**Background**

Builders of small robot arms and legs buy their joints ready-made and bolt them between their own links. They need a compact rotary joint actuator with a brushless motor, complete with its drive electronics, that works as soon as supply and bus are plugged in. It is a middle-priced product: cost matters, but not at the expense of torque or feel.

**Goals**

- 16 N m continuous at 100 rpm, enough to hold 8 kg on a 0.2 m lever.
- 40 N m for a few seconds, at up to 50 rpm.
- A side moment on the output of 14 N m while turning and 25 N m at peak.
- At most 20 arc minutes of lost motion at the output.
- The output's angle is known at power-up, anywhere in its turn, without homing.
- A leg must be able to drive the joint backwards.

**Constraints**

- At most 90 mm across, 65 mm long and 800 g, without plugs.
- Supply of 24 to 48 V, up to 500 W at peak, on an XT30 plug; CAN on a three-way GH plug. Both enter from the side, because the rear lies against a shell.
- The fixed link seats flat on the output end, with six M4 screws at 60° on a 56 mm circle that reach 13 to 14 mm below that face.
- The driven link has six M4 screws at 60° and three 4 mm dowels at 120°, all on a 24 mm circle, and a 16 mm centring spigot.
- The robot's cables pass outside the joint. No holding brake is needed.
- Indoor use, dry, 5 to 40 °C. No IP rating is asked.
- 1,500 a year.
- The maker is a precision engineering firm that turns, mills, cuts gears, grinds and assembles. It buys in castings, forgings, mouldings, stampings, sheet work, printed plastics, heat treatment, coatings, circuit boards and standard parts.

---

**What the motor has to give**

At 100 rpm, 16 N m is 168 W. A direct drive of that torque doesn't fit in 90 mm, so the first question is the ratio. At 25:1 the motor turns at 2,500 rpm and needs 16 / 25 / 0.85 = 0.75 N m, if the gears lose 15%. The 40 N m peak needs 1.9 N m.

I put the rotor outside the stator. With a 60 mm stator, 9.8 mm high, 0.75 N m asks for a shear of 0.75 / (2π × 0.03² × 0.0098) = 13.5 kPa in the air gap. I expect about 22 kPa to be bearable continuously, which would give 1.2 N m; that is to be tested. An inner rotor with the same gap radius would put the stator's 10 mm of radial depth outside the gap. The housing bore would grow from 70 to 80 mm and the joint to the full 90 mm, with more metal in it.

Outwards from the gap of 0.4 mm come 28 magnets, a steel yoke 67 mm across, a 70 mm bore, and M3 screws on a 75 mm circle. That makes 80 mm outside. The 3.4 mm holes leave only 0.8 mm of wall on each side, so they pass through lugs, and the band is fluted down to 73 mm between them.

The price of an outer rotor is that the leads must cross over it. They run down a channel in one wide lug, behind a thin nylon wall that keeps them off the yoke.

**Twenty-five to one behind a 56 mm bolt circle**

The fixed link's screws limit the gear ring, whatever the outside diameter. A single 9:1 planetary stage on a 72-tooth ring has a 9-tooth sun, which is undercut. At module 0.6 each of its meshes carries 16 / 9 / 3 / 0.0027 = 219 N, and the motor needs 2 N m. A strain-wave set would remove the backlash, but it is harder to drive backwards and costs more than a 20 arc minute joint can justify.

I use two equal planetary stages: sun 18, three planets of 27, ring 72, so 5 × 5. The first, module 0.4, sits in the stator's hub and frame and adds little length. The second, module 0.6 with a 9 mm face, lies in the nose. Its sun carries 3.2 N m, or 3.2 / 3 / 0.0054 = 198 N a planet. The root stress is about 198 / (9 × 0.6 × 0.31) = 118 MPa, and 295 MPa at 40 N m. Suns and planets are 16MnCr5, hobbed, case hardened and honed. The rings are broached from 42CrMo4 tube that is already tempered, so no later heat distorts their thin walls.

The second ring must hold 32 N m at peak. Two 2.5 mm dowels on a 27 mm radius would see 590 N each, or 121 MPa in shear, even without the friction of the six screws.

Each planet runs on a needle cage round a hardened pin held at both ends. At peak a second-stage pin carries 40 / 3 / 0.0135 = 988 N. About half goes into the output carrier, 494 / (5 × 3) = 33 MPa, so that piece can be 7075 aluminium. The plate behind the planets is steel. The first carrier and second sun have no bearing; they float between thrust washers so that the planets share the load.

**An output bearing beside six screws**

The M4 screws come within 26 mm of the axis. A crossed roller bearing of 40 × 51 × 5 clears them by 0.5 mm, and they pass it in open slots. Two thin ball bearings of 40 × 52 × 7 would touch the screws and add 9 mm, which makes 68 mm against the 65 allowed. The crossed roller is permitted 16 N m of tilting moment turning and 28 N m at peak.

Both its rings are clamped, because each seat is shallower than the bearing: by 0.1 mm outside and 0.15 mm inside. The bearing's width tolerance is still to be checked against these. The threads for the fixed link start below the bearing, 7.7 mm under the face, and end at 14.2 mm. A screw that reaches 13 to 14 mm has 5.3 to 6.3 mm of thread, with 2 mm of wall on both sides.

The rotor's two bearings share one stepped bore in the stator frame, cut in the same chucking as the stator's seat. A bearing in the motor housing would give a wider base, but the air gap would then depend on a further spigot joint.

**Knowing the angle without homing**

A sensor on the output would need a rod through both suns. Instead a 24-tooth pinion on the rotor turns a 25-tooth wheel, and two sensors on the driver board read a magnet in each. The pair of angles repeats after 25 rotor turns, which is exactly one output turn. Neighbouring rotor turns differ by 14.4° at the wheel, so an error of up to 7.2° is harmless. The drawback is that the output angle is inferred through the gears, so the sensors don't see backlash.

The round board lies behind the motor. The cover draws heat from its transistors through a soft pad, and has a 30 mm window at the side for the plugs. At 0.08 N m per ampere the motor takes about 9 A continuously and 24 A at 40 N m; the phase plug is rated 15 A and 30 A peak.

**Making and closing it**

At 1,500 a year I machine the housings from 6061. Die castings would still need every seat turned, and their dies would be spread over few pieces. The laminations are different: 28 a joint is 42,000 a year, enough for a progressive die. The lead guide is printed in nylon powder, which needs no mould.

The frame is the base of assembly. It takes the wound stator, the sun shaft with its bearings, the rotor, the lead guide and the first ring gear. The gearhead is built apart and goes on with nine screws; the motor housing follows with six. The encoder pinion goes in afterwards from behind, because its teeth don't pass the 11.5 mm hole in the housing floor. Board and cover close the joint. For service the cover comes off with four screws, and the gearhead lifts off after its nine.

**Against the brief**

- 16 N m at 100 rpm: the motor has margin if the 22 kPa holds, but heating is open. The gears' 15% alone is 30 W, which 0.025 m² of surface at about 10 W/m²K sheds at 120 K above the air. The links must draw heat off; what they can take has to be asked of the buyer and worked out before release, then tested. The doubtful corner is 24 V. The back-EMF at full speed is about 0.08 × 262 = 21 V, so full speed under load may need field weakening. The winding's voltage drop must still be added, and its 11 turns cut if the sum passes 24 V.
- 40 N m at 50 rpm: the phase plug is in range, at 24 A of 30; the ring gears' flank pressure rises from 560 MPa at 16 N m to 560 × √2.5 = 885 MPa, which has yet to be checked against their 300 HB steel, and that of the suns has yet to be worked out. To be tested within 500 W. The program's peak of 48 N m is an estimate of the joint's limit.
- Side moment: met for the bearing, 16 and 28 N m permitted against 14 and 25. The clamp ring's four M2.5 screws are to be tested at the peak. A link with more needs its own support.
- Lost motion: the teeth give 0.036 / 13.5 rad from the second stage and 0.036 / 9 / 5 rad from the first, 12 arc minutes together. The needle cages add an estimated 5. About 17 against 20, to be tested. Another 0.005 mm of thinning on every tooth would use up the rest, so the gears need a thickness tolerance.
- Angle at power-up: the tooth counts make every rotor turn distinct; that the sensors' error stays under 7.2° is to be tested.
- Driving backwards: nothing in the gearing locks; the effort is to be tested.
- Size: met, 80.5 mm across the screw heads and 59 mm long.
- Mass: estimated at 650 g against 800; to be weighed.
- Supply and plugs: met for connectors and side entry, with a closed rear; the board's circuit isn't in the model yet. Once laid out, the drive electronics are to be tested from 24 to 48 V and at 500 W. The window is open, which suits dry rooms only.
- Link interfaces: met in size, with six M4 on each circle, three 4 mm dowel holes and a 16 mm bore. The dowel holes still need a position tolerance. Until the fixed link is on, only three M2.5 screws hold the front ring on the output bearing, so the joint shouldn't be loaded unmounted.
- Temperature range: to be tested.
- Cost: not costed. The machined housings and honed gears are where I expect most of it.

design.py (build123d, millimetres) builds the pieces and their assembly, and ends with product, the parts list, where each made piece names the folder of its shop programs. Its other words: bodies: what moves as one, the first standing still; joins: how the copies of a body hold; joints: a tree, each at 0 in the pose drawn; flexible: thin and springy; couples: gears, screws, belts and cables; cables: drawn only; order: each copy with the way it comes from, and how far; show: about six seconds of the product at work; part_of: the larger machine; in_place: wound, tied or threaded where it sits; yearly: how many are made in a year; spec: the ratings, loads, sizes and flows of such a product; drives: what moves each axis; tools: tool points with their payload; tolerances: datums, sizes and fits that matter, by piece. Part 1 of 2:

FILE: design.py
"""Planetary robot joint actuator: 80 mm, 24 to 48 V, 16 N m at 100 rpm.

An outer-rotor brushless motor drives two 5:1 planetary stages. The joint stands on its rear cover, with the output
flange up, the lead channel at +x and the socket window at -x. A profile is a list of (radius, height, chamfer).
"""
import functools
import math
from collections import namedtuple

from build123d import *


Stage = namedtuple("Stage", "module face thinning planet_h planet_hub_d cage_d cage_h pin_d pin_h washer_d")
Bearing = namedtuple("Bearing", "bore d h flange_d flange_h", defaults=(0, 0))
Tapped = namedtuple("Tapped", "d depth drilled")
PITCH = {2: 0.4, 2.5: 0.45, 3: 0.5, 4: 0.7}
CLEARANCE = {2: 2.4, 2.5: 2.9, 3: 3.4, 4: 4.3}
CAP_HEAD = {2: (3.8, 1.5), 2.5: (4.5, 2), 3: (5.5, 2.5)}  # ISO 4762: head and key
SUNK_HEAD_D, SUNK_HEAD_H, SUNK_KEY = 5.6, 1.55, 1.5  # ISO 10642 M2.5
SUNK_BELOW = 0.1  # every countersunk head lies under its face, so that a flat link seats
DRILL_POINT = 140
EDGE, LEAD_IN, FLANGE_CORNER = 0.2, 0.3, 0.5
PILOT_PLAY, BOND_PLAY, PRESS = 0.03, 0.05, 0.02  # on the diameter
SLIP, RETAINED_PLAY = 0.01, 0.02  # a close seat that is pushed in by hand, and a seat filled with retaining compound
STANDING = (Align.CENTER, Align.CENTER, Align.MIN)

# The ribbed band, common to motor housing, stator frame and nose flange
LUG_D, BODY_D = 80, 73
FLUTES = [(36.3, 54), (66, 85), (110.3, 129.7), (154.5, 174)]  # degrees from +x, mirrored about it
FLUTE_R, LUG_EDGE_R = 3.2, 1
BAND_SCREW_R = 37.5
FRONT_SCREW_ANGLES = range(20, 360, 40)
REAR_SCREW_ANGLES = range(30, 360, 60)
CHANNEL_R, CHANNEL_W, CHANNEL_ANGLE = 34.7, 7.2, 9  # way of the motor leads in the wide rib
GUIDE_BORE, GUIDE_PLAY, GUIDE_FOOT_AT, GUIDE_FOOT_H, GUIDE_RIB_W, GUIDE_RIB_Y = 68.4, 0.2, 1.5, 4, 1.2, 2  # it walls the leads off from the rotor
POCKET_R = 2.6  # inside corners of milled pockets

# Rear cover
COVER_D, COVER_H, COVER_FLOOR = 66, 8.5, 1.3
COVER_SCREW_R, COVER_SCREW_ANGLES = 32.5, range(45, 360, 90)
EAR_R, EAR_BLEND_R, COVER_SINK_D, COVER_SINK = 2.9, 3, 4.1, 3.8
BULGE_R, BULGE_ROOT_W, BULGE_TIP_W, BULGE_EDGE_R, BULGE_WALL = 39.5, 24, 17.5, 2, 1.3
WINDOW_X, WINDOW_W = -30, 30
COVER_BORE, COVER_LIP_W, COVER_LIP_H, COVER_LIP_ANGLE = 59.4, 2, 1, 26
PEDESTAL_X, PEDESTAL_W, PEDESTAL_Y = 1, 25, 12.5  # under the transistors
PAD_W, PAD_L, PAD_T, PAD_GAP = 23, 11, 1.5, 1.15  # squeezed by 23%

# Motor housing
HOUSING_H = 19
HOUSING_BORE, HOUSING_FLOOR, HOUSING_HOLE_D, ROTOR_GAP = 70, 5.8, 11.5, 0.5
LEDGE_D, LEDGE_DEPTH, RECESS_D, RECESS_DEPTH, LOBE_W = 63.45, 1.3, 60, 3.9, 6
SMALL_TAP = Tapped(2, 4, 4.6)

# Stator frame
FRAME_H = 6.5
FRAME_WEB, FRAME_BORE, REAR_SPIGOT_H, FRONT_SPIGOT_H, FRONT_SPIGOT_BORE = 1.5, 68, 1.5, 2, 56
HUB_D, HUB_END, HUB_SHOULDER_D, STACK_SEAT = 40, -8.1, 42.4, 2
HUB_BORE, HUB_FLOOR, FIRST_RING_TAP = 28.2, -4.9, Tapped(2, 4.5, 5.1)
REAR_TUBE_D, TUBE_END, FRONT_TUBE_D, TUBE_TOP = 16, -10.6, 12, -2.1  # the tube holds both rotor bearings in one stepped bore
WAVE_GAP, WAVE_STRIP, WAVE_SQUEEZE = 0.5, 0.15, 0.3  # 7 N of preload
KEY_AT, KEY_R, KEYWAY_R = 20.6, 1.4, 1.5

# Nose and front ring. The fixed link screws to 6 x M4 on a 56 circle, with screws that reach 13 to 14 under the face.
NOSE_D, NOSE_FLANGE_H, NOSE_AND_RING_H = 64, 3, 24.5
NOSE_BORE, NOSE_STEP = 59, 8
GROOVE_D, FRONT_RIM_H, FRONT_RING_EDGE = 49, 1.5, 0.5  # the groove in the face is as deep as the rim is high
FRONT_RING_H, FRONT_PILOT_D, FRONT_SEAM = 2.7, 62, 0.2
FRONT_NIP = 0.1  # the seat is shallower than the bearing, so that the front ring clamps it
SEAL_D, SEAL_T, SEAL_SQUEEZE, SEAL_GRIP = 49, 0.5, 0.1, 0.4  # held on the bearing's outer ring; its lip runs on the clamp ring
GROOVE_FLOOR_BORE, SEAL_LIP_ROOM = 43, 0.5
MOUNT_R, MOUNT_ANGLES, MOUNT_TAP = 28, range(30, 360, 60), Tapped(4, 6.5, 7.6)
MOUNT_RELIEF_W, MOUNT_RELIEF_IN = 5, 1.2  # the screws pass the bearing in open slots, and their threads begin below it
FRONT_RING_SCREW_ANGLES = range(0, 360, 120)
FRONT_RING_TAP, SUNK_TAP = Tapped(2.5, 6, 6.7), Tapped(2.5, 4.5, 5.2)

# Output. The driven link screws to 6 x M4 and 3 dowels of 4 H7 on a 24 circle, round a pilot of 16 H7.
BOSS_D, BOSS_PROUD, PILOT_D, PILOT_DEPTH = 29.5, 0.5, 16, 4
OUTPUT_R, OUTPUT_TAP_ANGLES, OUTPUT_TAP = 12, range(30, 360, 60), Tapped(4, 5.8, 6.9)
DOWEL_ANGLES, DOWEL_D, DOWEL_DEPTH = range(0, 360, 120), 4, 5
CLAMP_RING_D, CLAMP_SCREW_R, CLAMP_SCREW_ANGLES = 42, 17.75, range(75, 360, 90)
CLAMP_TAP, CLAMP_NIP = Tapped(2.5, 4, 4.7), 0.15  # the journal ends short of the bearing's face, so that the ring clamps it
OUTPUT_SHOULDER_D, OUTPUT_SHOULDER_H = 43, 0.8
BACK_PLATE_D, BACK_PLATE_BORE, BACK_PLATE_H, OUTPUT_POST_BORE = 41, 16.5, 2.5, 18
POST_ANGLES = (0, 120, 240)
POST_SCREW_R, POST_SCREW_ANGLES = 16.5, [post + side for post in POST_ANGLES for side in (-12, 12)]

# Gearing: (1 + 72 / 18) squared gives 25:1; the thinned teeth leave 12 arc minutes of backlash at the output
# The first carrier floats with the second sun, so that the planets of both stages share the load
SUN_TEETH, PLANET_TEETH, RING_TEETH, PRESSURE_ANGLE = 18, 27, 72, 20
PLANET_ANGLES = (60, 180, 300)
FIRST = Stage(module=0.4, face=5, thinning=0.018, planet_h=7, planet_hub_d=6.6, cage_d=5, cage_h=7, pin_d=3, pin_h=13.8, washer_d=6)
SECOND = Stage(module=0.6, face=9, thinning=0.018, planet_h=9, planet_hub_d=0, cage_d=8, cage_h=8, pin_d=5, pin_h=15.8, washer_d=10)
WASHER_T, PLANET_END_PLAY, PLANET_ROOM, NEEDLE_PLAY, FIRST_PIN_SUNK = 0.3, 0.2, 0.5, 0.03, 0.1
FIRST_RING_D, FIRST_RING_H, FIRST_FLANGE_D, FIRST_FLANGE_H, FIRST_RING_SCREW_R = 33, 8, 42, 1.2, 18.6
SECOND_RING_D, SECOND_RING_H, SECOND_FLANGE_D, SECOND_FLANGE_H, SECOND_RING_SCREW_R = 48, 9.5, 58.6, 2, 27
FIRST_RING_SCREW_ANGLES, SECOND_RING_SCREW_ANGLES = range(30, 360, 60), range(0, 360, 60)
RING_TAP = Tapped(2.5, 4.7, 5.4)
RING_DOWEL_D, RING_DOWEL_H, RING_DOWEL_DEPTH, RING_DOWEL_ANGLES = 2.5, 8, 6.2, (15, 195)  # with the screws' friction, they take the ring's 38 N m at peak
FIRST_CARRIER_D, FIRST_CARRIER_H, FIRST_POST_BORE, SPLINE_HUB_D, SPLINE_H = 26, 3.2, 12, 15, 6
RETAINER_BORE, RETAINER_H, RETAINER_SCREW_R, THRUST_WASHER_D, THRUST_WASHER_BORE, FLOAT = 12.8, 3, 9.7, 28, 20, 0.4
SPLINE_D, SPLINE_MINOR_D = 10.8, 9.5
STUB_D, STUB_H, STUB_HOLE_D, STUB_HOLE_DEPTH = 3, 2.5, 3.2, 2.8  # the second sun's stub keeps its thrust washer, and runs free in the output
SUN_SEAT_D, SUN_FLATS, SUN_SEAT_H, SUN_COLLAR_D, SUN_COLLAR_H, FIRST_SUN_FACE = 5.5, 4, 4.4, 7, 1.2, 5.8

# Bearings
OUTPUT_BEARING = Bearing(40, 51, 5)  # crossed rollers, CRBT405A; the tilting moment permitted is 16 N m turning and 28 N m at peak
FRONT_BEARING = Bearing(6, 10, 3, 11.2, 0.6)  # MF106
REAR_BEARING = Bearing(6, 12, 4)  # MR126
WHEEL_BEARING = Bearing(5, 8, 2.5, 9.2, 0.6)  # MF85

# Motor: 24 slots, 28 magnets, 11 turns a coil in star; 0.08 N m an ampere gives 0.75 N m at 9 A, and 2500 rpm from 24 V
STATOR_D, SLOTS, LAMINATIONS, LAMINATION_T = 60, 24, 28, 0.35
TOOTH_W, SLOT_ROOT_R, SHOE_R, SLOT_OPENING, SLOT_CORNER_R = 2.6, 22.2, 28.8, 1.8, 0.3
COIL_FROM, COIL_TO, COIL_ROOT_W, COIL_TIP_W, END_TURN_H, INSULATION = 22.4, 28.4, 5.6, 7.1, 2.3, 0.05
LINK_RING_R, LINK_RING_W = 21.6, 1.4
MAGNETS, MAGNET_H, MAGNET_ANGLE, AIR_GAP = 28, 10, 10.5, 0.4
YOKE_D, YOKE_BORE, YOKE_H = 67, 64, 13.3
ROTOR_DISC_H, ROTOR_RIM_BORE, COMB_H, COMB_SLOT_W = 1.5, 61, 1.5, 6  # each magnet stands in a slot of the cup's rim
ROTOR_COLLAR_D, ROTOR_COLLAR_H, ROTOR_HUB_D, ROTOR_HUB_H = 7.2, 0.4, 8.5, 2.6
VENT_D, VENT_R, VENT_ANGLES = 8, 24.3, range(30, 360, 60)

# Encoders: 24 teeth drive 25, so the two angles repeat once in an output turn
ENCODER_MODULE, PINION_TEETH, WHEEL_TEETH, PINION_FACE, WHEEL_FACE, ENCODER_THINNING = 0.5, 24, 25, 1.7, 1.4, 0.06
TARGET_D, TARGET_H, VERNIER_D, VERNIER_H = 4, 1.5, 3, 1  # the small vernier magnet bends the rotor's angle by under 0.5 degrees
TARGET_GAP, PINION_HUB_D, PINION_VENT_D, WHEEL_COLLAR_D, END_GAP = 1.6, 10.4, 3, 5.6, 0.1

# Driver board and its sockets, which hang on the cover's side
BOARD_D, BOARD_T, BOARD_X0, BOARD_X1, BOARD_SCREW_R, BOARD_HOLE_D = 58, 1.6, -26, 25, 26, 2.2
POWER_SOCKET_AT, BUS_SOCKET_AT = (-26.5, -4.3), (-29.3, 7.5)  # the middle of each mouth
BUS_TAB_X, BUS_TAB_W, BUS_TAB_R = -29.8, 9, 0.8  # it brings the bus socket to the window, where a finger reaches the plug's latch
PHASE_SOCKET_AT, SENSOR_SOCKET_AT = (25, 0), (19, -12)
AMASS_L, AMASS_H, AMASS_EAR_AT, XT30_W, MR30_W = 9, 5.2, 3.1, 10.2, 12.2  # AMASS XT30PW and MR30PW
AMASS_PIN_AT, AMASS_PIN_D, AMASS_HOLE_D, AMASS_CONTACT_D, POWER_PITCH = 13.2, 1.6, 1.9, 2, 5
GH_SIZE, SH_SIZE = (4.1, 7, 4.25), (4.3, 4, 2.9)  # JST GH three-way and SH two-way, side entry
PHASE_PLUG_L, PHASE_PITCH, SENSOR_PLUG_L, SENSOR_PITCH = 6.5, 3.5, 2, 1
PHASE_LEAD_D, PHASE_LEAD_X, PHASE_LEAD_Y, SENSOR_LEAD_D, SENSOR_LEAD_X = 1.5, 36.8, 4.6, 0.6, 35.2
THERMISTOR_D, THERMISTOR_L, THERMISTOR_ANGLE = 1.5, 2, -15

# Sizes that follow
STAGE_RATIO = 1 + RING_TEETH / SUN_TEETH
STACK_H = LAMINATIONS * LAMINATION_T
SINK_D = SUNK_HEAD_D + 2 * SUNK_BELOW
WHEEL_AT = (0, -ENCODER_MODULE * (PINION_TEETH + WHEEL_TEETH) / 2)
WHEEL_SEAT_D = WHEEL_BEARING.d + RETAINED_PLAY
FIRST_POST_H = FIRST.planet_h + 2 * WASHER_T + PLANET_END_PLAY
SECOND_POST_H = SECOND.planet_h + 2 * WASHER_T + PLANET_END_PLAY
NOSE_H = NOSE_AND_RING_H - FRONT_RIM_H - FRONT_SEAM
NOSE_SEAT = NOSE_AND_RING_H - FRONT_RING_H - OUTPUT_BEARING.h
NOSE_FACE = NOSE_SEAT + OUTPUT_BEARING.h - FRONT_NIP
FRONT_PILOT_H, SEAL_SEAT = FRONT_RING_H - FRONT_RIM_H, SEAL_T - SEAL_SQUEEZE
SEAL_BORE = CLAMP_RING_D - SEAL_GRIP
OUTPUT_SEAT_D = OUTPUT_BEARING.d + SLIP
OUTPUT_STEP = OUTPUT_SHOULDER_H + OUTPUT_BEARING.h
JOURNAL_TOP = OUTPUT_STEP - CLAMP_NIP
CLAMP_RING_H = FRONT_RING_H
OUTPUT_H = OUTPUT_STEP + CLAMP_RING_H + BOSS_PROUD
SECOND_PIN_DEPTH = SECOND.pin_h - SECOND_POST_H - BACK_PLATE_H + 0.2
REAMER_LEAD = 0.5
RING_DOWEL_SEAT_D, RING_DOWEL_HOLE_D = RING_DOWEL_D - PRESS, RING_DOWEL_D + PILOT_PLAY
POWER_PINS = [(POWER_SOCKET_AT[0] + AMASS_PIN_AT, POWER_SOCKET_AT[1] + side * POWER_PITCH / 2) for side in (-1, 1)]
PHASE_PINS = [(PHASE_SOCKET_AT[0] - AMASS_PIN_AT, PHASE_SOCKET_AT[1] + side * PHASE_PITCH) for side in (-1, 0, 1)]
ROTOR_COLLAR_TOP = ROTOR_DISC_H + ROTOR_COLLAR_H
PEDESTAL_TOP = COVER_H - BOARD_T - PAD_GAP

# Heights of the pieces' origins above the rear face
HOUSING_Z = COVER_H
FRAME_Z = HOUSING_Z + HOUSING_H
NOSE_Z = FRAME_Z + FRAME_H
FACE_Z = NOSE_Z + NOSE_AND_RING_H
FRONT_RING_Z = FACE_Z - FRONT_RING_H
OUTPUT_Z = NOSE_Z + NOSE_SEAT - OUTPUT_SHOULDER_H
BACK_PLATE_Z = OUTPUT_Z - SECOND_POST_H - BACK_PLATE_H
SECOND_RING_Z = NOSE_Z + NOSE_STEP - SECOND_FLANGE_H
RETAINER_Z = FRAME_Z + HUB_FLOOR + WASHER_T + FLOAT
FIRST_CARRIER_Z = RETAINER_Z + RETAINER_H + FIRST_POST_H
STACK_Z = FRAME_Z + STACK_SEAT - STACK_H
MAGNET_Z = STACK_Z + (STACK_H - MAGNET_H) / 2
ROTOR_Z = HOUSING_Z + HOUSING_FLOOR + ROTOR_GAP
REAR_BEARING_Z = ROTOR_Z + ROTOR_COLLAR_TOP
FRONT_BEARING_Z = FRAME_Z + TUBE_TOP + FRONT_BEARING.flange_h - FRONT_BEARING.h
SUN_SHAFT_Z = REAR_BEARING_Z - SUN_SEAT_H
WHEEL_BEARING_Z = HOUSING_Z + RECESS_DEPTH - WHEEL_BEARING.flange_h
ENCODER_Z = HOUSING_Z + TARGET_GAP
BOARD_Z = HOUSING_Z - BOARD_T
GUIDE_Z = HOUSING_Z + GUIDE_FOOT_AT
LEAD_Z = FRAME_Z + STACK_SEAT + 2.1
THERMISTOR_Z = FRAME_Z + STACK_SEAT + 1.3

SECOND_SUN_TOP = OUTPUT_Z - WASHER_T - FIRST_CARRIER_Z
SUN_JOURNAL_TOP = FRONT_BEARING_Z + FRONT_BEARING.h - SUN_SHAFT_Z
FIRST_SUN_FROM = SUN_JOURNAL_TOP + SUN_COLLAR_H
WAVE_SEAT = REAR_BEARING_Z + REAR_BEARING.h + WAVE_GAP - FRAME_Z
COMB_FLOOR = MAGNET_Z - ROTOR_Z
ROTOR_H = COMB_FLOOR + COMB_H
PINION_H = ROTOR_Z - ENCODER_Z
PINION_FLOOR = PINION_H - ROTOR_HUB_H - END_GAP
WHEEL_COLLAR = WHEEL_BEARING_Z - ENCODER_Z


def polar(radius, angle):
    return radius * math.cos(math.radians(angle)), radius * math.sin(math.radians(angle))


def pattern(radius, angles, *z):
    return [(*polar(radius, angle), *z) for angle in angles]


def orbit(stage):
    return stage.module * (SUN_TEETH + PLANET_TEETH) / 2


def tip_r(module, teeth):
    return module * (teeth / 2 + 1)


def pin_hole_d(stage):
    return stage.pin_d - PRESS


def raceway_d(stage):
    """The middle of G6, which needle cages ask for."""
    return stage.cage_d + SLIP


def planet_pocket_r(stage):
    return tip_r(stage.module, PLANET_TEETH) + PLANET_ROOM


# Turned profiles: the outside and the bore, each from the rear end to the front end
def ring_profile(d, bore, h, edge=EDGE):
    return [(d / 2, 0, edge), (d / 2, h, edge)], [(bore / 2, 0, edge), (bore / 2, h, edge)]


def planet_profile(stage):
    r, hub = tip_r(stage.module, PLANET_TEETH), (stage.planet_h - stage.face) / 2
    outside = [(r, hub, EDGE), (r, hub + stage.face, EDGE)]
    if hub:
        outside = [(stage.planet_hub_d / 2, 0), (stage.planet_hub_d / 2, hub), *outside,
                   (stage.planet_hub_d / 2, hub + stage.face), (stage.planet_hub_d / 2, stage.planet_h)]
    return outside, [(raceway_d(stage) / 2, 0, EDGE), (raceway_d(stage) / 2, stage.planet_h, EDGE)]


def ring_gear_bore(stage):
    return stage.module * (RING_TEETH - 2)


HOUSING_PROFILE = (
    [(LUG_D / 2, 0), (LUG_D / 2, HOUSING_H)],
    [(HOUSING_HOLE_D / 2, 0), (HOUSING_HOLE_D / 2, HOUSING_FLOOR), (HOUSING_BORE / 2, HOUSING_FLOOR), (HOUSING_BORE / 2, HOUSING_H, LEAD_IN)])
REAR_SPIGOT_R, FRONT_SPIGOT_R = (HOUSING_BORE - PILOT_PLAY) / 2, (NOSE_BORE - SLIP) / 2
HUB_R = (HUB_D - BOND_PLAY) / 2
FIRST_RING_RELIEF = FRAME_H + FIRST_FLANGE_H - FIRST_RING_H - 0.3
FRAME_PROFILE = (
    [(REAR_TUBE_D / 2, TUBE_END, EDGE), (REAR_TUBE_D / 2, HUB_END), (HUB_R, HUB_END, LEAD_IN), (HUB_R, -REAR_SPIGOT_H),
     (REAR_SPIGOT_R, -REAR_SPIGOT_H, LEAD_IN), (REAR_SPIGOT_R, 0), (LUG_D / 2, 0),
     (LUG_D / 2, FRAME_H), (FRONT_SPIGOT_R, FRAME_H), (FRONT_SPIGOT_R, FRAME_H + FRONT_SPIGOT_H, LEAD_IN)],
    [(REAR_BEARING.d / 2, TUBE_END, LEAD_IN), (REAR_BEARING.d / 2, WAVE_SEAT), (FRONT_BEARING.d / 2, WAVE_SEAT), (FRONT_BEARING.d / 2, TUBE_TOP, LEAD_IN),
     (HUB_BORE / 2, TUBE_TOP), (HUB_BORE / 2, FIRST_RING_RELIEF), (FIRST_RING_D / 2, FIRST_RING_RELIEF), (FIRST_RING_D / 2, FRAME_H, LEAD_IN),
     (FRONT_SPIGOT_BORE / 2, FRAME_H), (FRONT_SPIGOT_BORE / 2, FRAME_H + FRONT_SPIGOT_H)])
NOSE_PROFILE = (
    [(LUG_D / 2, 0), (LUG_D / 2, NOSE_FLANGE_H), (NOSE_D / 2, NOSE_FLANGE_H), (NOSE_D / 2, NOSE_H, EDGE)],
    [(NOSE_BORE / 2, 0, LEAD_IN), (NOSE_BORE / 2, NOSE_STEP), (SECOND_RING_D / 2, NOSE_STEP, FLANGE_CORNER + 0.1), (SECOND_RING_D / 2, NOSE_SEAT),
     (OUTPUT_SEAT_D / 2, NOSE_SEAT), (OUTPUT_SEAT_D / 2, NOSE_FACE, LEAD_IN), (FRONT_PILOT_D / 2, NOSE_FACE), (FRONT_PILOT_D / 2, NOSE_H, EDGE)])
FRONT_PILOT_R, SEAL_SEAT_R = (FRONT_PILOT_D - 2 * PILOT_PLAY) / 2, (SEAL_D + 2 * BOND_PLAY) / 2
FRONT_RING_PROFILE = (
    [(FRONT_PILOT_R, 0, LEAD_IN), (FRONT_PILOT_R, FRONT_PILOT_H), (NOSE_D / 2, FRONT_PILOT_H), (NOSE_D / 2, FRONT_RING_H, FRONT_RING_EDGE)],
    [(SEAL_SEAT_R, 0), (SEAL_SEAT_R, SEAL_SEAT), (GROOVE_FLOOR_BORE / 2, SEAL_SEAT, SEAL_LIP_ROOM), (GROOVE_FLOOR_BORE / 2, FRONT_PILOT_H),
     (GROOVE_D / 2, FRONT_PILOT_H), (GROOVE_D / 2, FRONT_RING_H, LEAD_IN)])
CLAMP_RING_PROFILE = ring_profile(CLAMP_RING_D, BOSS_D, CLAMP_RING_H)
BOSS_R = (BOSS_D - 2 * PILOT_PLAY) / 2
OUTPUT_PROFILE = (
    [(BACK_PLATE_D / 2, -SECOND_POST_H, EDGE), (BACK_PLATE_D / 2, 0), (OUTPUT_SHOULDER_D / 2, 0), (OUTPUT_SHOULDER_D / 2, OUTPUT_SHOULDER_H),
     (OUTPUT_BEARING.bore / 2, OUTPUT_SHOULDER_H), (OUTPUT_BEARING.bore / 2, JOURNAL_TOP, LEAD_IN), (BOSS_R, JOURNAL_TOP), (BOSS_R, OUTPUT_H, LEAD_IN)],
    [(OUTPUT_POST_BORE / 2, -SECOND_POST_H), (OUTPUT_POST_BORE / 2, 0), (STUB_HOLE_D / 2, 0), (STUB_HOLE_D / 2, STUB_HOLE_DEPTH), (0, STUB_HOLE_DEPTH),
     (0, OUTPUT_H - PILOT_DEPTH), (PILOT_D / 2, OUTPUT_H - PILOT_DEPTH), (PILOT_D / 2, OUTPUT_H, LEAD_IN)])
BACK_PLATE_PROFILE = ring_profile(BACK_PLATE_D, BACK_PLATE_BORE, BACK_PLATE_H)
FIRST_RING_R, SECOND_RING_R = (FIRST_RING_D - SLIP) / 2, (SECOND_RING_D - SLIP) / 2
FIRST_RING_PROFILE = (
    [(FIRST_RING_R, 0, LEAD_IN), (FIRST_RING_R, FIRST_RING_H - FIRST_FLANGE_H), (FIRST_FLANGE_D / 2, FIRST_RING_H - FIRST_FLANGE_H),
     (FIRST_FLANGE_D / 2, FIRST_RING_H, EDGE)],
    [(ring_gear_bore(FIRST) / 2, 0, LEAD_IN), (ring_gear_bore(FIRST) / 2, FIRST_RING_H, LEAD_IN)])
SECOND_RING_PROFILE = (
    [(SECOND_FLANGE_D / 2, 0, EDGE), (SECOND_FLANGE_D / 2, SECOND_FLANGE_H), (SECOND_RING_R, SECOND_FLANGE_H, FLANGE_CORNER),
     (SECOND_RING_R, SECOND_RING_H, LEAD_IN)],
    [(ring_gear_bore(SECOND) / 2, 0, LEAD_IN), (ring_gear_bore(SECOND) / 2, SECOND_RING_H, LEAD_IN)])
FIRST_CARRIER_PROFILE = (
    [(FIRST_CARRIER_D / 2, -FIRST_POST_H, EDGE), (FIRST_CARRIER_D / 2, FIRST_CARRIER_H, EDGE), (SPLINE_HUB_D / 2, FIRST_CARRIER_H), (SPLINE_HUB_D / 2, SPLINE_H, EDGE)],
    [(FIRST_POST_BORE / 2, -FIRST_POST_H), (FIRST_POST_BORE / 2, 0), (SPLINE_MINOR_D / 2, 0), (SPLINE_MINOR_D / 2, SPLINE_H, LEAD_IN)])
RETAINER_PROFILE = ring_profile(FIRST_CARRIER_D, RETAINER_BORE, RETAINER_H)
SECOND_SUN_R, SECOND_SUN_H, STUB_R = tip_r(SECOND.module, SUN_TEETH), SECOND_SUN_TOP + STUB_H, STUB_D / 2
SECOND_SUN_PROFILE = (
    [((SPLINE_D + PRESS) / 2, 0, LEAD_IN), ((SPLINE_D + PRESS) / 2, SPLINE_H), (SECOND_SUN_R, SPLINE_H), (SECOND_SUN_R, SECOND_SUN_TOP, LEAD_IN),
     (STUB_R, SECOND_SUN_TOP), (STUB_R, SECOND_SUN_H, LEAD_IN)],
    [(0, 0), (0, SECOND_SUN_H)])
FIRST_SUN_R, SUN_SHAFT_H = tip_r(FIRST.module, SUN_TEETH), FIRST_SUN_FROM + FIRST_SUN_FACE
SUN_SEAT_R, SUN_FLAT_AT = (SUN_SEAT_D + PRESS) / 2, (SUN_FLATS + PRESS) / 2
SUN_SHAFT_PROFILE = (
    [(SUN_SEAT_R, 0, LEAD_IN), (SUN_SEAT_R, SUN_SEAT_H), (REAR_BEARING.bore / 2, SUN_SEAT_H), (REAR_BEARING.bore / 2, SUN_JOURNAL_TOP),
     (SUN_COLLAR_D / 2, SUN_JOURNAL_TOP), (SUN_COLLAR_D / 2, FIRST_SUN_FROM), (FIRST_SUN_R, FIRST_SUN_FROM), (FIRST_SUN_R, SUN_SHAFT_H, LEAD_IN)],
    [(0, 0), (0, SUN_SHAFT_H)])
ROTOR_RIM_R = (YOKE_BORE - BOND_PLAY) / 2
ROTOR_PROFILE = (
    [(ROTOR_HUB_D / 2, -ROTOR_HUB_H, LEAD_IN), (ROTOR_HUB_D / 2, 0), (YOKE_D / 2, 0, EDGE), (YOKE_D / 2, ROTOR_DISC_H), (ROTOR_RIM_R, ROTOR_DISC_H),
     (ROTOR_RIM_R, ROTOR_H, LEAD_IN)],
    [(SUN_FLATS / 2, -ROTOR_HUB_H), (SUN_FLATS / 2, ROTOR_COLLAR_TOP, LEAD_IN), (ROTOR_RIM_BORE / 2, ROTOR_COLLAR_TOP), (ROTOR_RIM_BORE / 2, ROTOR_H)])
YOKE_PROFILE = ring_profile(YOKE_D, YOKE_BORE, YOKE_H)
PINION_R, TARGET_SEAT_R, PINION_BORE = tip_r(ENCODER_MODULE, PINION_TEETH), (TARGET_D + BOND_PLAY) / 2, ROTOR_HUB_D + BOND_PLAY
PINION_PROFILE = (
    [(PINION_R, 0), (PINION_R, PINION_FACE), (PINION_HUB_D / 2, PINION_FACE), (PINION_HUB_D / 2, PINION_H)],
    [(TARGET_SEAT_R, 0, EDGE), (TARGET_SEAT_R, TARGET_H), (PINION_VENT_D / 2, TARGET_H), (PINION_VENT_D / 2, PINION_FLOOR),
     (PINION_BORE / 2, PINION_FLOOR), (PINION_BORE / 2, PINION_H, EDGE)])
WHEEL_R, VERNIER_SEAT_R = tip_r(ENCODER_MODULE, WHEEL_TEETH), (VERNIER_D + BOND_PLAY) / 2
WHEEL_JOURNAL_R, WHEEL_H = (WHEEL_BEARING.bore - RETAINED_PLAY) / 2, WHEEL_COLLAR + WHEEL_BEARING.h - END_GAP
WHEEL_PROFILE = (
    [(WHEEL_R, 0), (WHEEL_R, WHEEL_FACE), (WHEEL_COLLAR_D / 2, WHEEL_FACE), (WHEEL_COLLAR_D / 2, WHEEL_COLLAR), (WHEEL_JOURNAL_R, WHEEL_COLLAR),
     (WHEEL_JOURNAL_R, WHEEL_H, LEAD_IN)],
    [(VERNIER_SEAT_R, 0, EDGE), (VERNIER_SEAT_R, VERNIER_H), (0, VERNIER_H), (0, WHEEL_H)])


def corners(profile):
    """The closed half section of a profile, with its chamfers drawn out."""
    loop, points = profile[0] + profile[1][::-1], []
    for before, (r, z, *size), after in zip(loop[-1:] + loop, loop, loop[1:] + loop):
        for towards in (before, after) if size else ():
            share = size[0] / math.dist((r, z), towards[:2])
            points.append((r + (towards[0] - r) * share, z + (towards[1] - z) * share))
        if not size:
            points.append((r, z))
    return points


def half_section(profile):
    with BuildSketch(Plane.XZ) as sketch:
        with BuildLine():
            Polyline(corners(profile), close=True)
        make_face()
    return sketch.sketch


def point_h(d):
    return d / 2 / math.tan(math.radians(DRILL_POINT / 2))


@functools.cache
def tapped_hole(tap):
    """A blind thread and the drilled hole under it, from z = 0 downward."""
    r, core = tap.d / 2, tap.d - PITCH[tap.d]
    with BuildPart() as hole:
        revolve(half_section(([(core / 2, -tap.drilled), (core / 2, -tap.depth), (r, -tap.depth), (r, -EDGE), (r + EDGE, 0)],
                              [(0, -tap.drilled - point_h(core)), (0, 0)])), Axis.Z)
    return hole.part


@functools.cache
def reamed_hole(d, depth):
    """A blind reamed hole, drilled 0.1 smaller and a little deeper."""
    r, core, drilled = d / 2, round(d - 0.1, 1), depth + REAMER_LEAD
    with BuildPart() as hole:
        revolve(half_section(([(core / 2, -drilled), (core / 2, -depth), (r, -depth), (r, -EDGE), (r + EDGE, 0)],
                              [(0, -drilled - point_h(core)), (0, 0)])), Axis.Z)
    return hole.part


def tooth_flank(module, teeth, thinning, root, tip, steps=2):
    """(radius, degrees from the tooth's middle) along an involute flank; below the base circle it is radial."""
    pressure = math.radians(PRESSURE_ANGLE)
    base = module * teeth / 2 * math.cos(pressure)
    involute = lambda angle: math.tan(angle) - angle
    half = lambda r: math.degrees((math.pi / 2 - thinning / module) / teeth + involute(pressure) - involute(math.acos(min(base / r, 1))))
    start = max(root, base)
    return [(r, half(r)) for r in [root] * (root < base) + [start + (tip - start) * k / steps for k in range(steps + 1)]]


def toothed(teeth, flank, dip=0):
    """The outline of a wheel with a tooth on +x; the round floor of each gap dips below the flanks."""
    (root, root_half), (tip, _), pitch = flank[0], flank[-1], 360 / teeth
    falling, rising = ([polar(r, side * half) for r, half in flank] for side in (1, -1))
    with BuildLine() as tooth:
        for side in (rising, falling):
            if len(side) > 3:
                Line(*side[:2])
            ThreePointArc(*side[-3:])
        ThreePointArc(rising[-1], (tip, 0), falling[-1])
        ThreePointArc(falling[0], polar(root - dip, pitch / 2), polar(root, pitch - root_half))
    with BuildSketch() as sketch:
        make_face([edge.rotate(Axis.Z, k * pitch) for k in range(teeth) for edge in tooth.edges()])
    return sketch.sketch


def gear_outline(module, teeth, thinning):
    """Hobbed teeth, drawn a little past the blank, which gives the tips."""
    return toothed(teeth, tooth_flank(module, teeth, thinning, module * (teeth / 2 - 1.05), tip_r(module, teeth) + 0.05), 0.2 * module)


def ring_flank(stage, steps=2):
    return tooth_flank(stage.module, RING_TEETH, -stage.thinning, ring_gear_bore(stage) / 2 - 0.05, stage.module * (RING_TEETH / 2 + 1.25), steps)


def spline_flank(steps=2):
    return tooth_flank(SECOND.module, SUN_TEETH, SECOND.thinning, SPLINE_MINOR_D / 2 - 0.05, SPLINE_D / 2, steps)


def on_circle(vertices, d):
    return [v for v in vertices if abs(math.hypot(v.X, v.Y) - d / 2) < 1e-4 and abs(v.Y) > 1]


@functools.cache
def band_outline():
    flute_path_r = BODY_D / 2 + FLUTE_R
    inset = math.degrees(FLUTE_R / flute_path_r)
    with BuildSketch() as sketch:
        Circle(LUG_D / 2)
        for start, end in FLUTES + [(-end, -start) for start, end in FLUTES]:
            SlotArc(Edge.make_circle(flute_path_r, start_angle=start + inset, end_angle=end - inset), 2 * FLUTE_R, mode=Mode.SUBTRACT)
        fillet(on_circle(sketch.vertices(), LUG_D), LUG_EDGE_R)
    return sketch.sketch


def channel_outline(play=0):
    with BuildSketch() as sketch:
        SlotArc(Edge.make_three_point_arc(*pattern(CHANNEL_R, (-CHANNEL_ANGLE, 0, CHANNEL_ANGLE))), CHANNEL_W - 2 * play)
    return sketch.sketch


def mount_reliefs():
    with BuildSketch() as sketch:
        with Locations(*round_about(MOUNT_R - MOUNT_RELIEF_IN / 2, MOUNT_ANGLES, 0)):
            SlotCenterToCenter(MOUNT_RELIEF_IN, MOUNT_RELIEF_W)
    return sketch.sketch


def annulus(d, bore):
    with BuildSketch() as sketch:
        Circle(d / 2)
        Circle(bore / 2, mode=Mode.SUBTRACT)
    return sketch.sketch


def bulge_outline(wall=0):
    root_x, tip_x = COVER_D / 2 - 4, BULGE_R
    with BuildSketch() as sketch:
        Polygon((0, wall - BULGE_ROOT_W / 2), (root_x, wall - BULGE_ROOT_W / 2), (tip_x, wall - BULGE_TIP_W / 2),
                (tip_x, BULGE_TIP_W / 2 - wall), (root_x, BULGE_ROOT_W / 2 - wall), (0, BULGE_ROOT_W / 2 - wall), align=None)
        Circle(BULGE_R - wall, mode=Mode.INTERSECT)
    return sketch.sketch


def cover_outline():
    with BuildSketch() as sketch:
        Circle(COVER_D / 2)
        add(bulge_outline())
        with Locations(*pattern(COVER_SCREW_R, COVER_SCREW_ANGLES)):
            Circle(EAR_R)
        fillet(on_circle(sketch.vertices(), COVER_D), EAR_BLEND_R)
        fillet(on_circle(sketch.vertices(), 2 * BULGE_R), BULGE_EDGE_R)
        with Locations((WINDOW_X, 0)):
            Rectangle(COVER_D, COVER_D, align=(Align.MAX, Align.CENTER), mode=Mode.SUBTRACT)
    return sketch.sketch


def cover_pocket(round_pedestal):
    """The room for the board, open to the window and into the bulge; its lower level goes round the pedestal."""
    with BuildSketch() as sketch:
        Circle(COVER_BORE / 2)
        add(bulge_outline(BULGE_WALL))
        fillet(on_circle(sketch.vertices(), 2 * (BULGE_R - BULGE_WALL)), POCKET_R)
        if round_pedestal:
            with Locations((PEDESTAL_X, PEDESTAL_Y)):
                Rectangle(PEDESTAL_W, COVER_D, align=(Align.CENTER, Align.MIN), mode=Mode.SUBTRACT)
            fillet([v for v in sketch.vertices() if abs(abs(v.X - PEDESTAL_X) - PEDESTAL_W / 2) < 1e-4 and v.Y > 0], POCKET_R)
        with Locations((WINDOW_X, 0)):
            Rectangle(WINDOW_W / 2, WINDOW_W)
    return sketch.sketch


def cover_lips():
    with BuildSketch() as sketch:
        for middle in (90, 270):
            path = pattern((COVER_BORE + COVER_LIP_W) / 2, (middle - COVER_LIP_ANGLE, middle, middle + COVER_LIP_ANGLE))
            SlotArc(Edge.make_three_point_arc(*path), COVER_LIP_W)
    return sketch.sketch


def recess_outline(d):
    """The recess behind the motor, between four lobes that take the screws of board and cover."""
    with BuildSketch() as sketch:
        Circle(d / 2)
        for angle in COVER_SCREW_ANGLES:
            SlotCenterPoint(polar(COVER_SCREW_R, angle), polar(BOARD_SCREW_R, angle), LOBE_W, mode=Mode.SUBTRACT)
        fillet(on_circle(sketch.vertices(), d), POCKET_R)
    return sketch.sketch


def slot_corners(past=0.3):
    """A stator slot about +x, out into the air gap."""
    pitch, opening = math.radians(180 / SLOTS), SLOT_OPENING / 2
    side = lambda r: polar(r, math.degrees(pitch - math.asin(TOOTH_W / 2 / r)))
    half = [side(SLOT_ROOT_R), side(SHOE_R), (SHOE_R + 0.3, opening), (STATOR_D / 2 + past, opening)]
    return [(x, -y) for x, y in half] + half[::-1]


def lamination_bore():
    with BuildSketch() as sketch:
        Circle(HUB_D / 2)
        with Locations((-KEY_AT, 0)):
            Circle(KEY_R, mode=Mode.SUBTRACT)
    return sketch.sketch


def sun_seat_outline():
    with BuildSketch() as sketch:
        Circle(SUN_SEAT_D / 2)
        Rectangle(SUN_FLATS, 2 * SUN_SEAT_D, mode=Mode.INTERSECT)
    return sketch.sketch


def board_outline():
    with BuildSketch() as sketch:
        Circle(BOARD_D / 2)
        with Locations((BOARD_X0, 0)):
            Rectangle(BOARD_X1 - BOARD_X0, 2 * BOARD_D, align=(Align.MIN, Align.CENTER), mode=Mode.INTERSECT)
        with Locations((BUS_TAB_X, BUS_SOCKET_AT[1])):
            RectangleRounded(BOARD_D / 2, BUS_TAB_W, BUS_TAB_R, align=(Align.MIN, Align.CENTER))
        fillet([v for v in sketch.vertices() if abs(v.X - BOARD_X0) < 1e-4 and abs(v.Y - BUS_SOCKET_AT[1]) < BUS_TAB_W / 2 + 1e-4], BUS_TAB_R)
    return sketch.sketch


def from_behind(z, points):
    """Places for holes and screws that go in from the rear."""
    return [Location((x, y, z), (180, 0, 0)) for x, y in points]


# Housings
def make_rear_cover():
    with BuildPart() as cover:
        extrude(cover_outline(), COVER_H)
        chamfer(cover.faces().sort_by(Axis.Z)[0].edges(), EDGE)
        extrude(Plane.XY.offset(COVER_H) * cover_lips(), COVER_LIP_H, dir=(0, 0, 1))
        extrude(Plane.XY.offset(PEDESTAL_TOP) * cover_pocket(False), COVER_H, mode=Mode.SUBTRACT)
        extrude(Plane.XY.offset(COVER_FLOOR) * cover_pocket(True), COVER_H, mode=Mode.SUBTRACT)
        with Locations(*from_behind(0, pattern(COVER_SCREW_R, COVER_SCREW_ANGLES))):
            CounterBoreHole(CLEARANCE[2] / 2, COVER_SINK_D / 2, COVER_SINK)
            CounterSinkHole(CLEARANCE[2] / 2, COVER_SINK_D / 2 + EDGE, counter_sink_angle=90)
    return cover.part


def make_motor_housing():
    with BuildPart() as housing:
        revolve(half_section(HOUSING_PROFILE), Axis.Z)
        extrude(band_outline(), HOUSING_H, mode=Mode.INTERSECT)
        chamfer(housing.faces().sort_by(Axis.Z)[0].outer_wire().edges(), EDGE)
        extrude(recess_outline(LEDGE_D), LEDGE_DEPTH, mode=Mode.SUBTRACT)
        extrude(recess_outline(RECESS_D), RECESS_DEPTH, mode=Mode.SUBTRACT)
        extrude(channel_outline(), HOUSING_H, both=True, mode=Mode.SUBTRACT)
        with Locations(*from_behind(RECESS_DEPTH, [WHEEL_AT])):
            CounterSinkHole(WHEEL_SEAT_D / 2, WHEEL_SEAT_D / 2 + EDGE, counter_sink_angle=90)
        with Locations(*pattern(BAND_SCREW_R, REAR_SCREW_ANGLES)):
            Hole(CLEARANCE[3] / 2)
        with Locations(*from_behind(0, pattern(COVER_SCREW_R, COVER_SCREW_ANGLES) + pattern(BOARD_SCREW_R, COVER_SCREW_ANGLES))):
            add(tapped_hole(SMALL_TAP), mode=Mode.SUBTRACT)
    return housing.part


def make_stator_frame():
    with BuildPart() as frame:
        revolve(half_section(FRAME_PROFILE), Axis.Z)
        extrude(band_outline(), HOUSING_H, both=True, mode=Mode.INTERSECT)
        extrude(Plane.XY.offset(HUB_FLOOR) * annulus(HUB_BORE, FRONT_TUBE_D), TUBE_TOP - HUB_FLOOR, mode=Mode.SUBTRACT)
        web = Plane.XY.offset(FRAME_H - FRAME_WEB)
        extrude(web * annulus(FRAME_BORE, HUB_SHOULDER_D), -HOUSING_H, mode=Mode.SUBTRACT)
        extrude(Plane.XY.offset(STACK_SEAT) * annulus(FRAME_BORE, 2 * HUB_R), -HOUSING_H, mode=Mode.SUBTRACT)
        extrude(web * channel_outline(), HOUSING_H, dir=(0, 0, -1), mode=Mode.SUBTRACT)
        with Locations((-KEY_AT, 0, STACK_SEAT)):
            Cylinder(KEYWAY_R, HOUSING_H, align=(Align.CENTER, Align.CENTER, Align.MAX), mode=Mode.SUBTRACT)
        with Locations(*pattern(BAND_SCREW_R, [*FRONT_SCREW_ANGLES, *REAR_SCREW_ANGLES])):
            Hole(3 / 2)
        with Locations(*pattern(FIRST_RING_SCREW_R, FIRST_RING_SCREW_ANGLES, FRAME_H)):
            add(tapped_hole(FIRST_RING_TAP), mode=Mode.SUBTRACT)
    return frame.part


def make_nose_housing():
    with BuildPart() as nose:
        revolve(half_section(NOSE_PROFILE), Axis.Z)
        extrude(band_outline(), NOSE_H, mode=Mode.INTERSECT)
        chamfer([edge for face in nose.faces().filter_by(Plane.XY).sort_by(Axis.Z)[:2] for edge in face.outer_wire().edges()], EDGE)
        with Locations(*pattern(BAND_SCREW_R, FRONT_SCREW_ANGLES)):
            Hole(CLEARANCE[3] / 2)
        extrude(Plane.XY.offset(NOSE_SEAT) * mount_reliefs(), NOSE_H, mode=Mode.SUBTRACT)
        with Locations(*pattern(MOUNT_R, MOUNT_ANGLES, NOSE_SEAT)):
            add(tapped_hole(MOUNT_TAP), mode=Mode.SUBTRACT)
        with Locations(*pattern(MOUNT_R, FRONT_RING_SCREW_ANGLES, NOSE_FACE)):
            add(tapped_hole(FRONT_RING_TAP), mode=Mode.SUBTRACT)
        with Locations(*from_behind(NOSE_STEP, pattern(SECOND_RING_SCREW_R, SECOND_RING_SCREW_ANGLES))):
            add(tapped_hole(RING_TAP), mode=Mode.SUBTRACT)
        with Locations(*from_behind(NOSE_STEP, pattern(SECOND_RING_SCREW_R, RING_DOWEL_ANGLES))):
            add(reamed_hole(RING_DOWEL_SEAT_D, RING_DOWEL_DEPTH), mode=Mode.SUBTRACT)
    return nose.part


def make_front_ring():
    with BuildPart() as ring:
        revolve(half_section(FRONT_RING_PROFILE), Axis.Z)
        with Locations(*pattern(MOUNT_R, MOUNT_ANGLES, FRONT_RING_H)):
            CounterSinkHole(CLEARANCE[4] / 2, CLEARANCE[4] / 2 + EDGE, counter_sink_angle=90)
        with Locations(*pattern(MOUNT_R, FRONT_RING_SCREW_ANGLES, FRONT_RING_H)):
            CounterSinkHole(CLEARANCE[2.5] / 2, SINK_D / 2, counter_sink_angle=90)
    return ring.part


def make_output_seal():
    """Drawn flat and free; fitted, its lip curls forward on the clamp ring."""
    with BuildPart() as seal:
        extrude(annulus(SEAL_D, SEAL_BORE), SEAL_T)
    return seal.part


def make_lead_guide():
    """A wall between rotor and leads, on a foot that stands in the housing's floor. The heads of its two ribs are bonded in the frame."""
    wall_h, head_from, height = (FRAME_Z + z - GUIDE_Z for z in (STACK_SEAT, 0, FRAME_H - FRAME_WEB))
    with BuildPart() as guide:
        with BuildSketch():
            add(channel_outline(GUIDE_PLAY))
            Circle(HOUSING_BORE / 2, mode=Mode.INTERSECT)
        extrude(amount=wall_h, dir=(0, 0, 1))
        for start, end, play in ((0, head_from, GUIDE_PLAY), (head_from, height, BOND_PLAY)):
            with BuildSketch(Plane.XY.offset(start)):
                with Locations(*[(GUIDE_BORE / 2 - GUIDE_RIB_W, side * GUIDE_RIB_Y) for side in (-1, 1)]):
                    Rectangle(CHANNEL_W, GUIDE_RIB_W, align=(Align.MIN, Align.CENTER))
                add(channel_outline(play), mode=Mode.INTERSECT)
            extrude(amount=end - start, dir=(0, 0, 1))
        with Locations(at(GUIDE_FOOT_H, turn=180)):
            Cylinder(GUIDE_BORE / 2, height, align=STANDING, mode=Mode.SUBTRACT)
    return guide.part


# Output and second stage
def make_clamp_ring():
    with BuildPart() as ring:
        revolve(half_section(CLAMP_RING_PROFILE), Axis.Z)
        with Locations(*pattern(CLAMP_SCREW_R, CLAMP_SCREW_ANGLES, CLAMP_RING_H)):
            CounterSinkHole(CLEARANCE[2.5] / 2, SINK_D / 2, counter_sink_angle=90)
    return ring.part


def make_output_carrier():
    pins = pattern(orbit(SECOND), PLANET_ANGLES)
    with BuildPart() as carrier:
        revolve(half_section(OUTPUT_PROFILE), Axis.Z)
        with Locations(*from_behind(0, pins)):
            Cylinder(planet_pocket_r(SECOND), SECOND_POST_H, align=STANDING, mode=Mode.SUBTRACT)
            add(reamed_hole(pin_hole_d(SECOND), SECOND_PIN_DEPTH), mode=Mode.SUBTRACT)
        with Locations(*from_behind(-SECOND_POST_H, pattern(POST_SCREW_R, POST_SCREW_ANGLES))):
            add(tapped_hole(SUNK_TAP), mode=Mode.SUBTRACT)
        with Locations(*pattern(OUTPUT_R, OUTPUT_TAP_ANGLES, OUTPUT_H)):
            add(tapped_hole(OUTPUT_TAP), mode=Mode.SUBTRACT)
        with Locations(*pattern(OUTPUT_R, DOWEL_ANGLES, OUTPUT_H)):
            add(reamed_hole(DOWEL_D, DOWEL_DEPTH), mode=Mode.SUBTRACT)
        with Locations(*pattern(CLAMP_SCREW_R, CLAMP_SCREW_ANGLES, JOURNAL_TOP)):
            add(tapped_hole(CLAMP_TAP), mode=Mode.SUBTRACT)
    return carrier.part

def make_carrier_back_plate():
    with BuildPart() as plate:
        revolve(half_section(BACK_PLATE_PROFILE), Axis.Z)
        with Locations(*pattern(orbit(SECOND), PLANET_ANGLES)):
            Hole(pin_hole_d(SECOND) / 2)
        with Locations(*from_behind(0, pattern(POST_SCREW_R, POST_SCREW_ANGLES))):
            CounterSinkHole(CLEARANCE[2.5] / 2, SINK_D / 2, counter_sink_angle=90)
    return plate.part


def make_second_ring_gear():
    with BuildPart() as ring:
        revolve(half_section(SECOND_RING_PROFILE), Axis.Z)
        extrude(toothed(RING_TEETH, ring_flank(SECOND)), SECOND_RING_H, both=True, mode=Mode.SUBTRACT)
        with Locations(*pattern(SECOND_RING_SCREW_R, SECOND_RING_SCREW_ANGLES)):
            Hole(CLEARANCE[2.5] / 2)
        with Locations(*pattern(SECOND_RING_SCREW_R, RING_DOWEL_ANGLES)):
            Hole(RING_DOWEL_HOLE_D / 2)
    return ring.part


def planet(stage):
    with BuildPart() as gear:
        revolve(half_section(planet_profile(stage)), Axis.Z)
        extrude(gear_outline(stage.module, PLANET_TEETH, stage.thinning), 2 * stage.planet_h, both=True, mode=Mode.INTERSECT)
    return gear.part


def make_second_planet_gear():
    return planet(SECOND)


def make_second_sun_gear():
    """Its teeth run on, turned down to the pitch circle, as the spline that the first carrier drives."""
    with BuildPart() as sun:
        revolve(half_section(SECOND_SUN_PROFILE), Axis.Z)
        extrude(gear_outline(SECOND.module, SUN_TEETH, SECOND.thinning), 2 * SECOND_SUN_H, both=True, mode=Mode.INTERSECT)
    return sun.part


# First stage
def make_first_carrier():
    with BuildPart() as carrier:
        revolve(half_section(FIRST_CARRIER_PROFILE), Axis.Z)
        extrude(toothed(SUN_TEETH, spline_flank()), 2 * SPLINE_H, both=True, mode=Mode.SUBTRACT)
        with Locations(*from_behind(0, pattern(orbit(FIRST), PLANET_ANGLES))):
            Cylinder(planet_pocket_r(FIRST), FIRST_POST_H, align=STANDING, mode=Mode.SUBTRACT)
            CounterSinkHole(pin_hole_d(FIRST) / 2, pin_hole_d(FIRST) / 2 + EDGE, FIRST_CARRIER_H, 90)
        with Locations(*from_behind(-FIRST_POST_H, pattern(RETAINER_SCREW_R, POST_ANGLES))):
            add(tapped_hole(SUNK_TAP), mode=Mode.SUBTRACT)
    return carrier.part


def make_carrier_retainer():
    with BuildPart() as plate:
        revolve(half_section(RETAINER_PROFILE), Axis.Z)
        with Locations(*pattern(orbit(FIRST), PLANET_ANGLES)):
            Hole(pin_hole_d(FIRST) / 2)
        with Locations(*from_behind(0, pattern(RETAINER_SCREW_R, POST_ANGLES))):
            CounterSinkHole(CLEARANCE[2.5] / 2, SINK_D / 2, counter_sink_angle=90)
    return plate.part


def make_first_ring_gear():
    with BuildPart() as ring:
        revolve(half_section(FIRST_RING_PROFILE), Axis.Z)
        extrude(toothed(RING_TEETH, ring_flank(FIRST)), FIRST_RING_H, both=True, mode=Mode.SUBTRACT)
        with Locations(*pattern(FIRST_RING_SCREW_R, FIRST_RING_SCREW_ANGLES)):
            Hole(CLEARANCE[2] / 2)
    return ring.part


def make_first_planet_gear():
    return planet(FIRST)


def make_first_sun_shaft():
    with BuildPart() as shaft:
        revolve(half_section(SUN_SHAFT_PROFILE), Axis.Z)
        extrude(gear_outline(FIRST.module, SUN_TEETH, FIRST.thinning), 2 * SUN_SHAFT_H, both=True, mode=Mode.INTERSECT)
        with PolarLocations(SUN_FLAT_AT, 2):
            Box(SUN_SEAT_D, SUN_SEAT_D, SUN_SEAT_H, align=(Align.MIN, Align.CENTER, Align.MIN), mode=Mode.SUBTRACT)
    return shaft.part


# Motor
def make_rotor_cup():
    with BuildPart() as cup:
        revolve(half_section(ROTOR_PROFILE), Axis.Z)
        extrude(Plane.XY.offset(ROTOR_DISC_H) * annulus(ROTOR_RIM_BORE, ROTOR_COLLAR_D), ROTOR_COLLAR_H, mode=Mode.SUBTRACT)
        extrude(sun_seat_outline(), ROTOR_H, both=True, mode=Mode.SUBTRACT)
        with Locations((0, 0, COMB_FLOOR)), PolarLocations(ROTOR_RIM_R, MAGNETS):
            Box(COMB_SLOT_W, COMB_SLOT_W, COMB_H, align=STANDING, mode=Mode.SUBTRACT)
        with Locations(*pattern(VENT_R, VENT_ANGLES)):
            Hole(VENT_D / 2)
    return cup.part


def make_rotor_yoke():
    with BuildPart() as yoke:
        revolve(half_section(YOKE_PROFILE), Axis.Z)
    return yoke.part


def make_rotor_magnet():
    with BuildPart() as magnet:
        revolve(half_section(ring_profile(YOKE_BORE - BOND_PLAY, STATOR_D + 2 * AIR_GAP, MAGNET_H, 0.1)), Axis.Z, MAGNET_ANGLE)
    return magnet.part


def make_stator_lamination():
    with BuildSketch() as slot:
        Polygon(*slot_corners(), align=None)
        fillet([v for v in slot.vertices() if v.X < STATOR_D / 2], SLOT_CORNER_R)
    with BuildPart() as lamination:
        with BuildSketch():
            Circle(STATOR_D / 2)
            add(lamination_bore(), mode=Mode.SUBTRACT)
            with PolarLocations(0, SLOTS, 180 / SLOTS):
                add(slot.sketch, mode=Mode.SUBTRACT)
        extrude(amount=LAMINATION_T)
    return lamination.part


def make_stator_winding():
    """A coil on every tooth, and the ring of links that joins them in star. Its origin is the stack's middle."""
    # The single turns, the varnish and the epoxy coat that insulates the teeth are left out
    with BuildPart() as coil:
        for x, width, end_turn in ((COIL_FROM, COIL_ROOT_W, END_TURN_H - 0.5), (COIL_TO, COIL_TIP_W, END_TURN_H)):
            with BuildSketch(Plane.YZ.offset(x)):
                RectangleRounded(width, STACK_H + 2 * end_turn, end_turn - 0.4)
        loft()
        Box(STATOR_D, TOOTH_W + 2 * INSULATION, STACK_H + 2 * INSULATION, mode=Mode.SUBTRACT)
    with BuildPart() as winding:
        with Locations((0, 0, STACK_H / 2 + 0.3)):
            Cylinder(LINK_RING_R + LINK_RING_W, 1.2, align=STANDING)
            Hole(LINK_RING_R)
        with PolarLocations(0, SLOTS):
            add(coil.part)
    return winding.part


def make_winding_thermistor():
    with BuildPart() as bead:
        Cylinder(THERMISTOR_D / 2, THERMISTOR_L, align=STANDING)
        fillet(bead.edges().sort_by(Axis.Z)[-1], 0.15)
    return bead.part


# Encoders and electrics
def make_encoder_pinion():
    with BuildPart() as pinion:
        revolve(half_section(PINION_PROFILE), Axis.Z)
        extrude(gear_outline(ENCODER_MODULE, PINION_TEETH, ENCODER_THINNING), 2 * PINION_H, both=True, mode=Mode.INTERSECT)
    return pinion.part


def make_encoder_wheel():
    with BuildPart() as wheel:
        revolve(half_section(WHEEL_PROFILE), Axis.Z)
        extrude(gear_outline(ENCODER_MODULE, WHEEL_TEETH, ENCODER_THINNING), 2 * WHEEL_H, both=True, mode=Mode.INTERSECT)
    return wheel.part


def disc_magnet(d, h):
    with BuildPart() as magnet:
        Cylinder(d / 2, h, align=STANDING)
        chamfer(magnet.edges().filter_by(GeomType.CIRCLE), 0.1)
    return magnet.part


def make_encoder_magnet():
    return disc_magnet(TARGET_D, TARGET_H)


def make_vernier_magnet():
    return disc_magnet(VERNIER_D, VERNIER_H)


def make_driver_board():
    with BuildPart() as board:
        extrude(board_outline(), BOARD_T)
        with Locations(*pattern(BOARD_SCREW_R, COVER_SCREW_ANGLES)):
            Hole(BOARD_HOLE_D / 2)
        with Locations(*POWER_PINS, *PHASE_PINS):
            Hole(AMASS_HOLE_D / 2)
    return board.part


def make_thermal_pad():
    with BuildPart() as pad:
        with BuildSketch():
            RectangleRounded(PAD_W, PAD_L, POCKET_R)
        extrude(amount=PAD_T)
    return pad.part


def amass_socket(width, pins):
    """Side-entry socket that hangs under z = 0, with its mouth at x = 0 facing +x. Two cut corners key it."""
    with BuildPart() as socket:
        Box(AMASS_L, width, AMASS_H, align=(Align.MAX, Align.CENTER, Align.MAX))
        chamfer(socket.edges().filter_by(Axis.X).group_by(Axis.Y)[-1], 1)
        extrude(amass_mouth(width, 0), -(AMASS_L - 3), mode=Mode.SUBTRACT)
        with Locations((-AMASS_EAR_AT, 0)):
            Box(2.4, width + 3.2, 0.4, align=(Align.CENTER, Align.CENTER, Align.MAX))
        with Locations(*[(-AMASS_L, y, -AMASS_H / 2) for y in pins]):
            Cylinder(AMASS_PIN_D / 2 - 0.1, AMASS_PIN_AT - AMASS_L, rotation=(0, 90, 0), align=(Align.CENTER, Align.CENTER, Align.MAX))
            Cylinder(AMASS_CONTACT_D / 2, AMASS_L - 1.5, rotation=(0, 90, 0), align=STANDING)
        with Locations(*[(-AMASS_PIN_AT, y, -(AMASS_H + AMASS_PIN_D) / 2) for y in pins]):
            Cylinder(AMASS_PIN_D / 2, (AMASS_H + AMASS_PIN_D) / 2 + BOARD_T + 0.5, align=STANDING)
    return socket.part


def amass_mouth(width, play):
    with BuildSketch(Plane.YZ) as sketch:
        with Locations((0, -AMASS_H / 2)):
            Rectangle(width - 1.2 - play, AMASS_H - 1.2 - play)
        chamfer(sketch.vertices().group_by(Axis.X)[-1], 0.8)
    return sketch.sketch


def make_power_socket():
    return amass_socket(XT30_W, (-POWER_PITCH / 2, POWER_PITCH / 2))


def make_phase_socket():
    return amass_socket(MR30_W, (-PHASE_PITCH, 0, PHASE_PITCH))


def make_phase_plug():
    with BuildPart() as plug:
        Box(PHASE_PLUG_L, MR30_W, AMASS_H - 0.2, align=(Align.MIN, Align.CENTER, Align.MAX))
        extrude(amass_mouth(MR30_W, 0.1), -(AMASS_L - 3.5))
        with Locations(*[(0, y, -AMASS_H / 2) for y in (-PHASE_PITCH, 0, PHASE_PITCH)]):
            Cylinder((AMASS_CONTACT_D - PRESS) / 2, AMASS_L, rotation=(0, 90, 0), align=(Align.CENTER, Align.CENTER, Align.MAX), mode=Mode.SUBTRACT)
    return plug.part
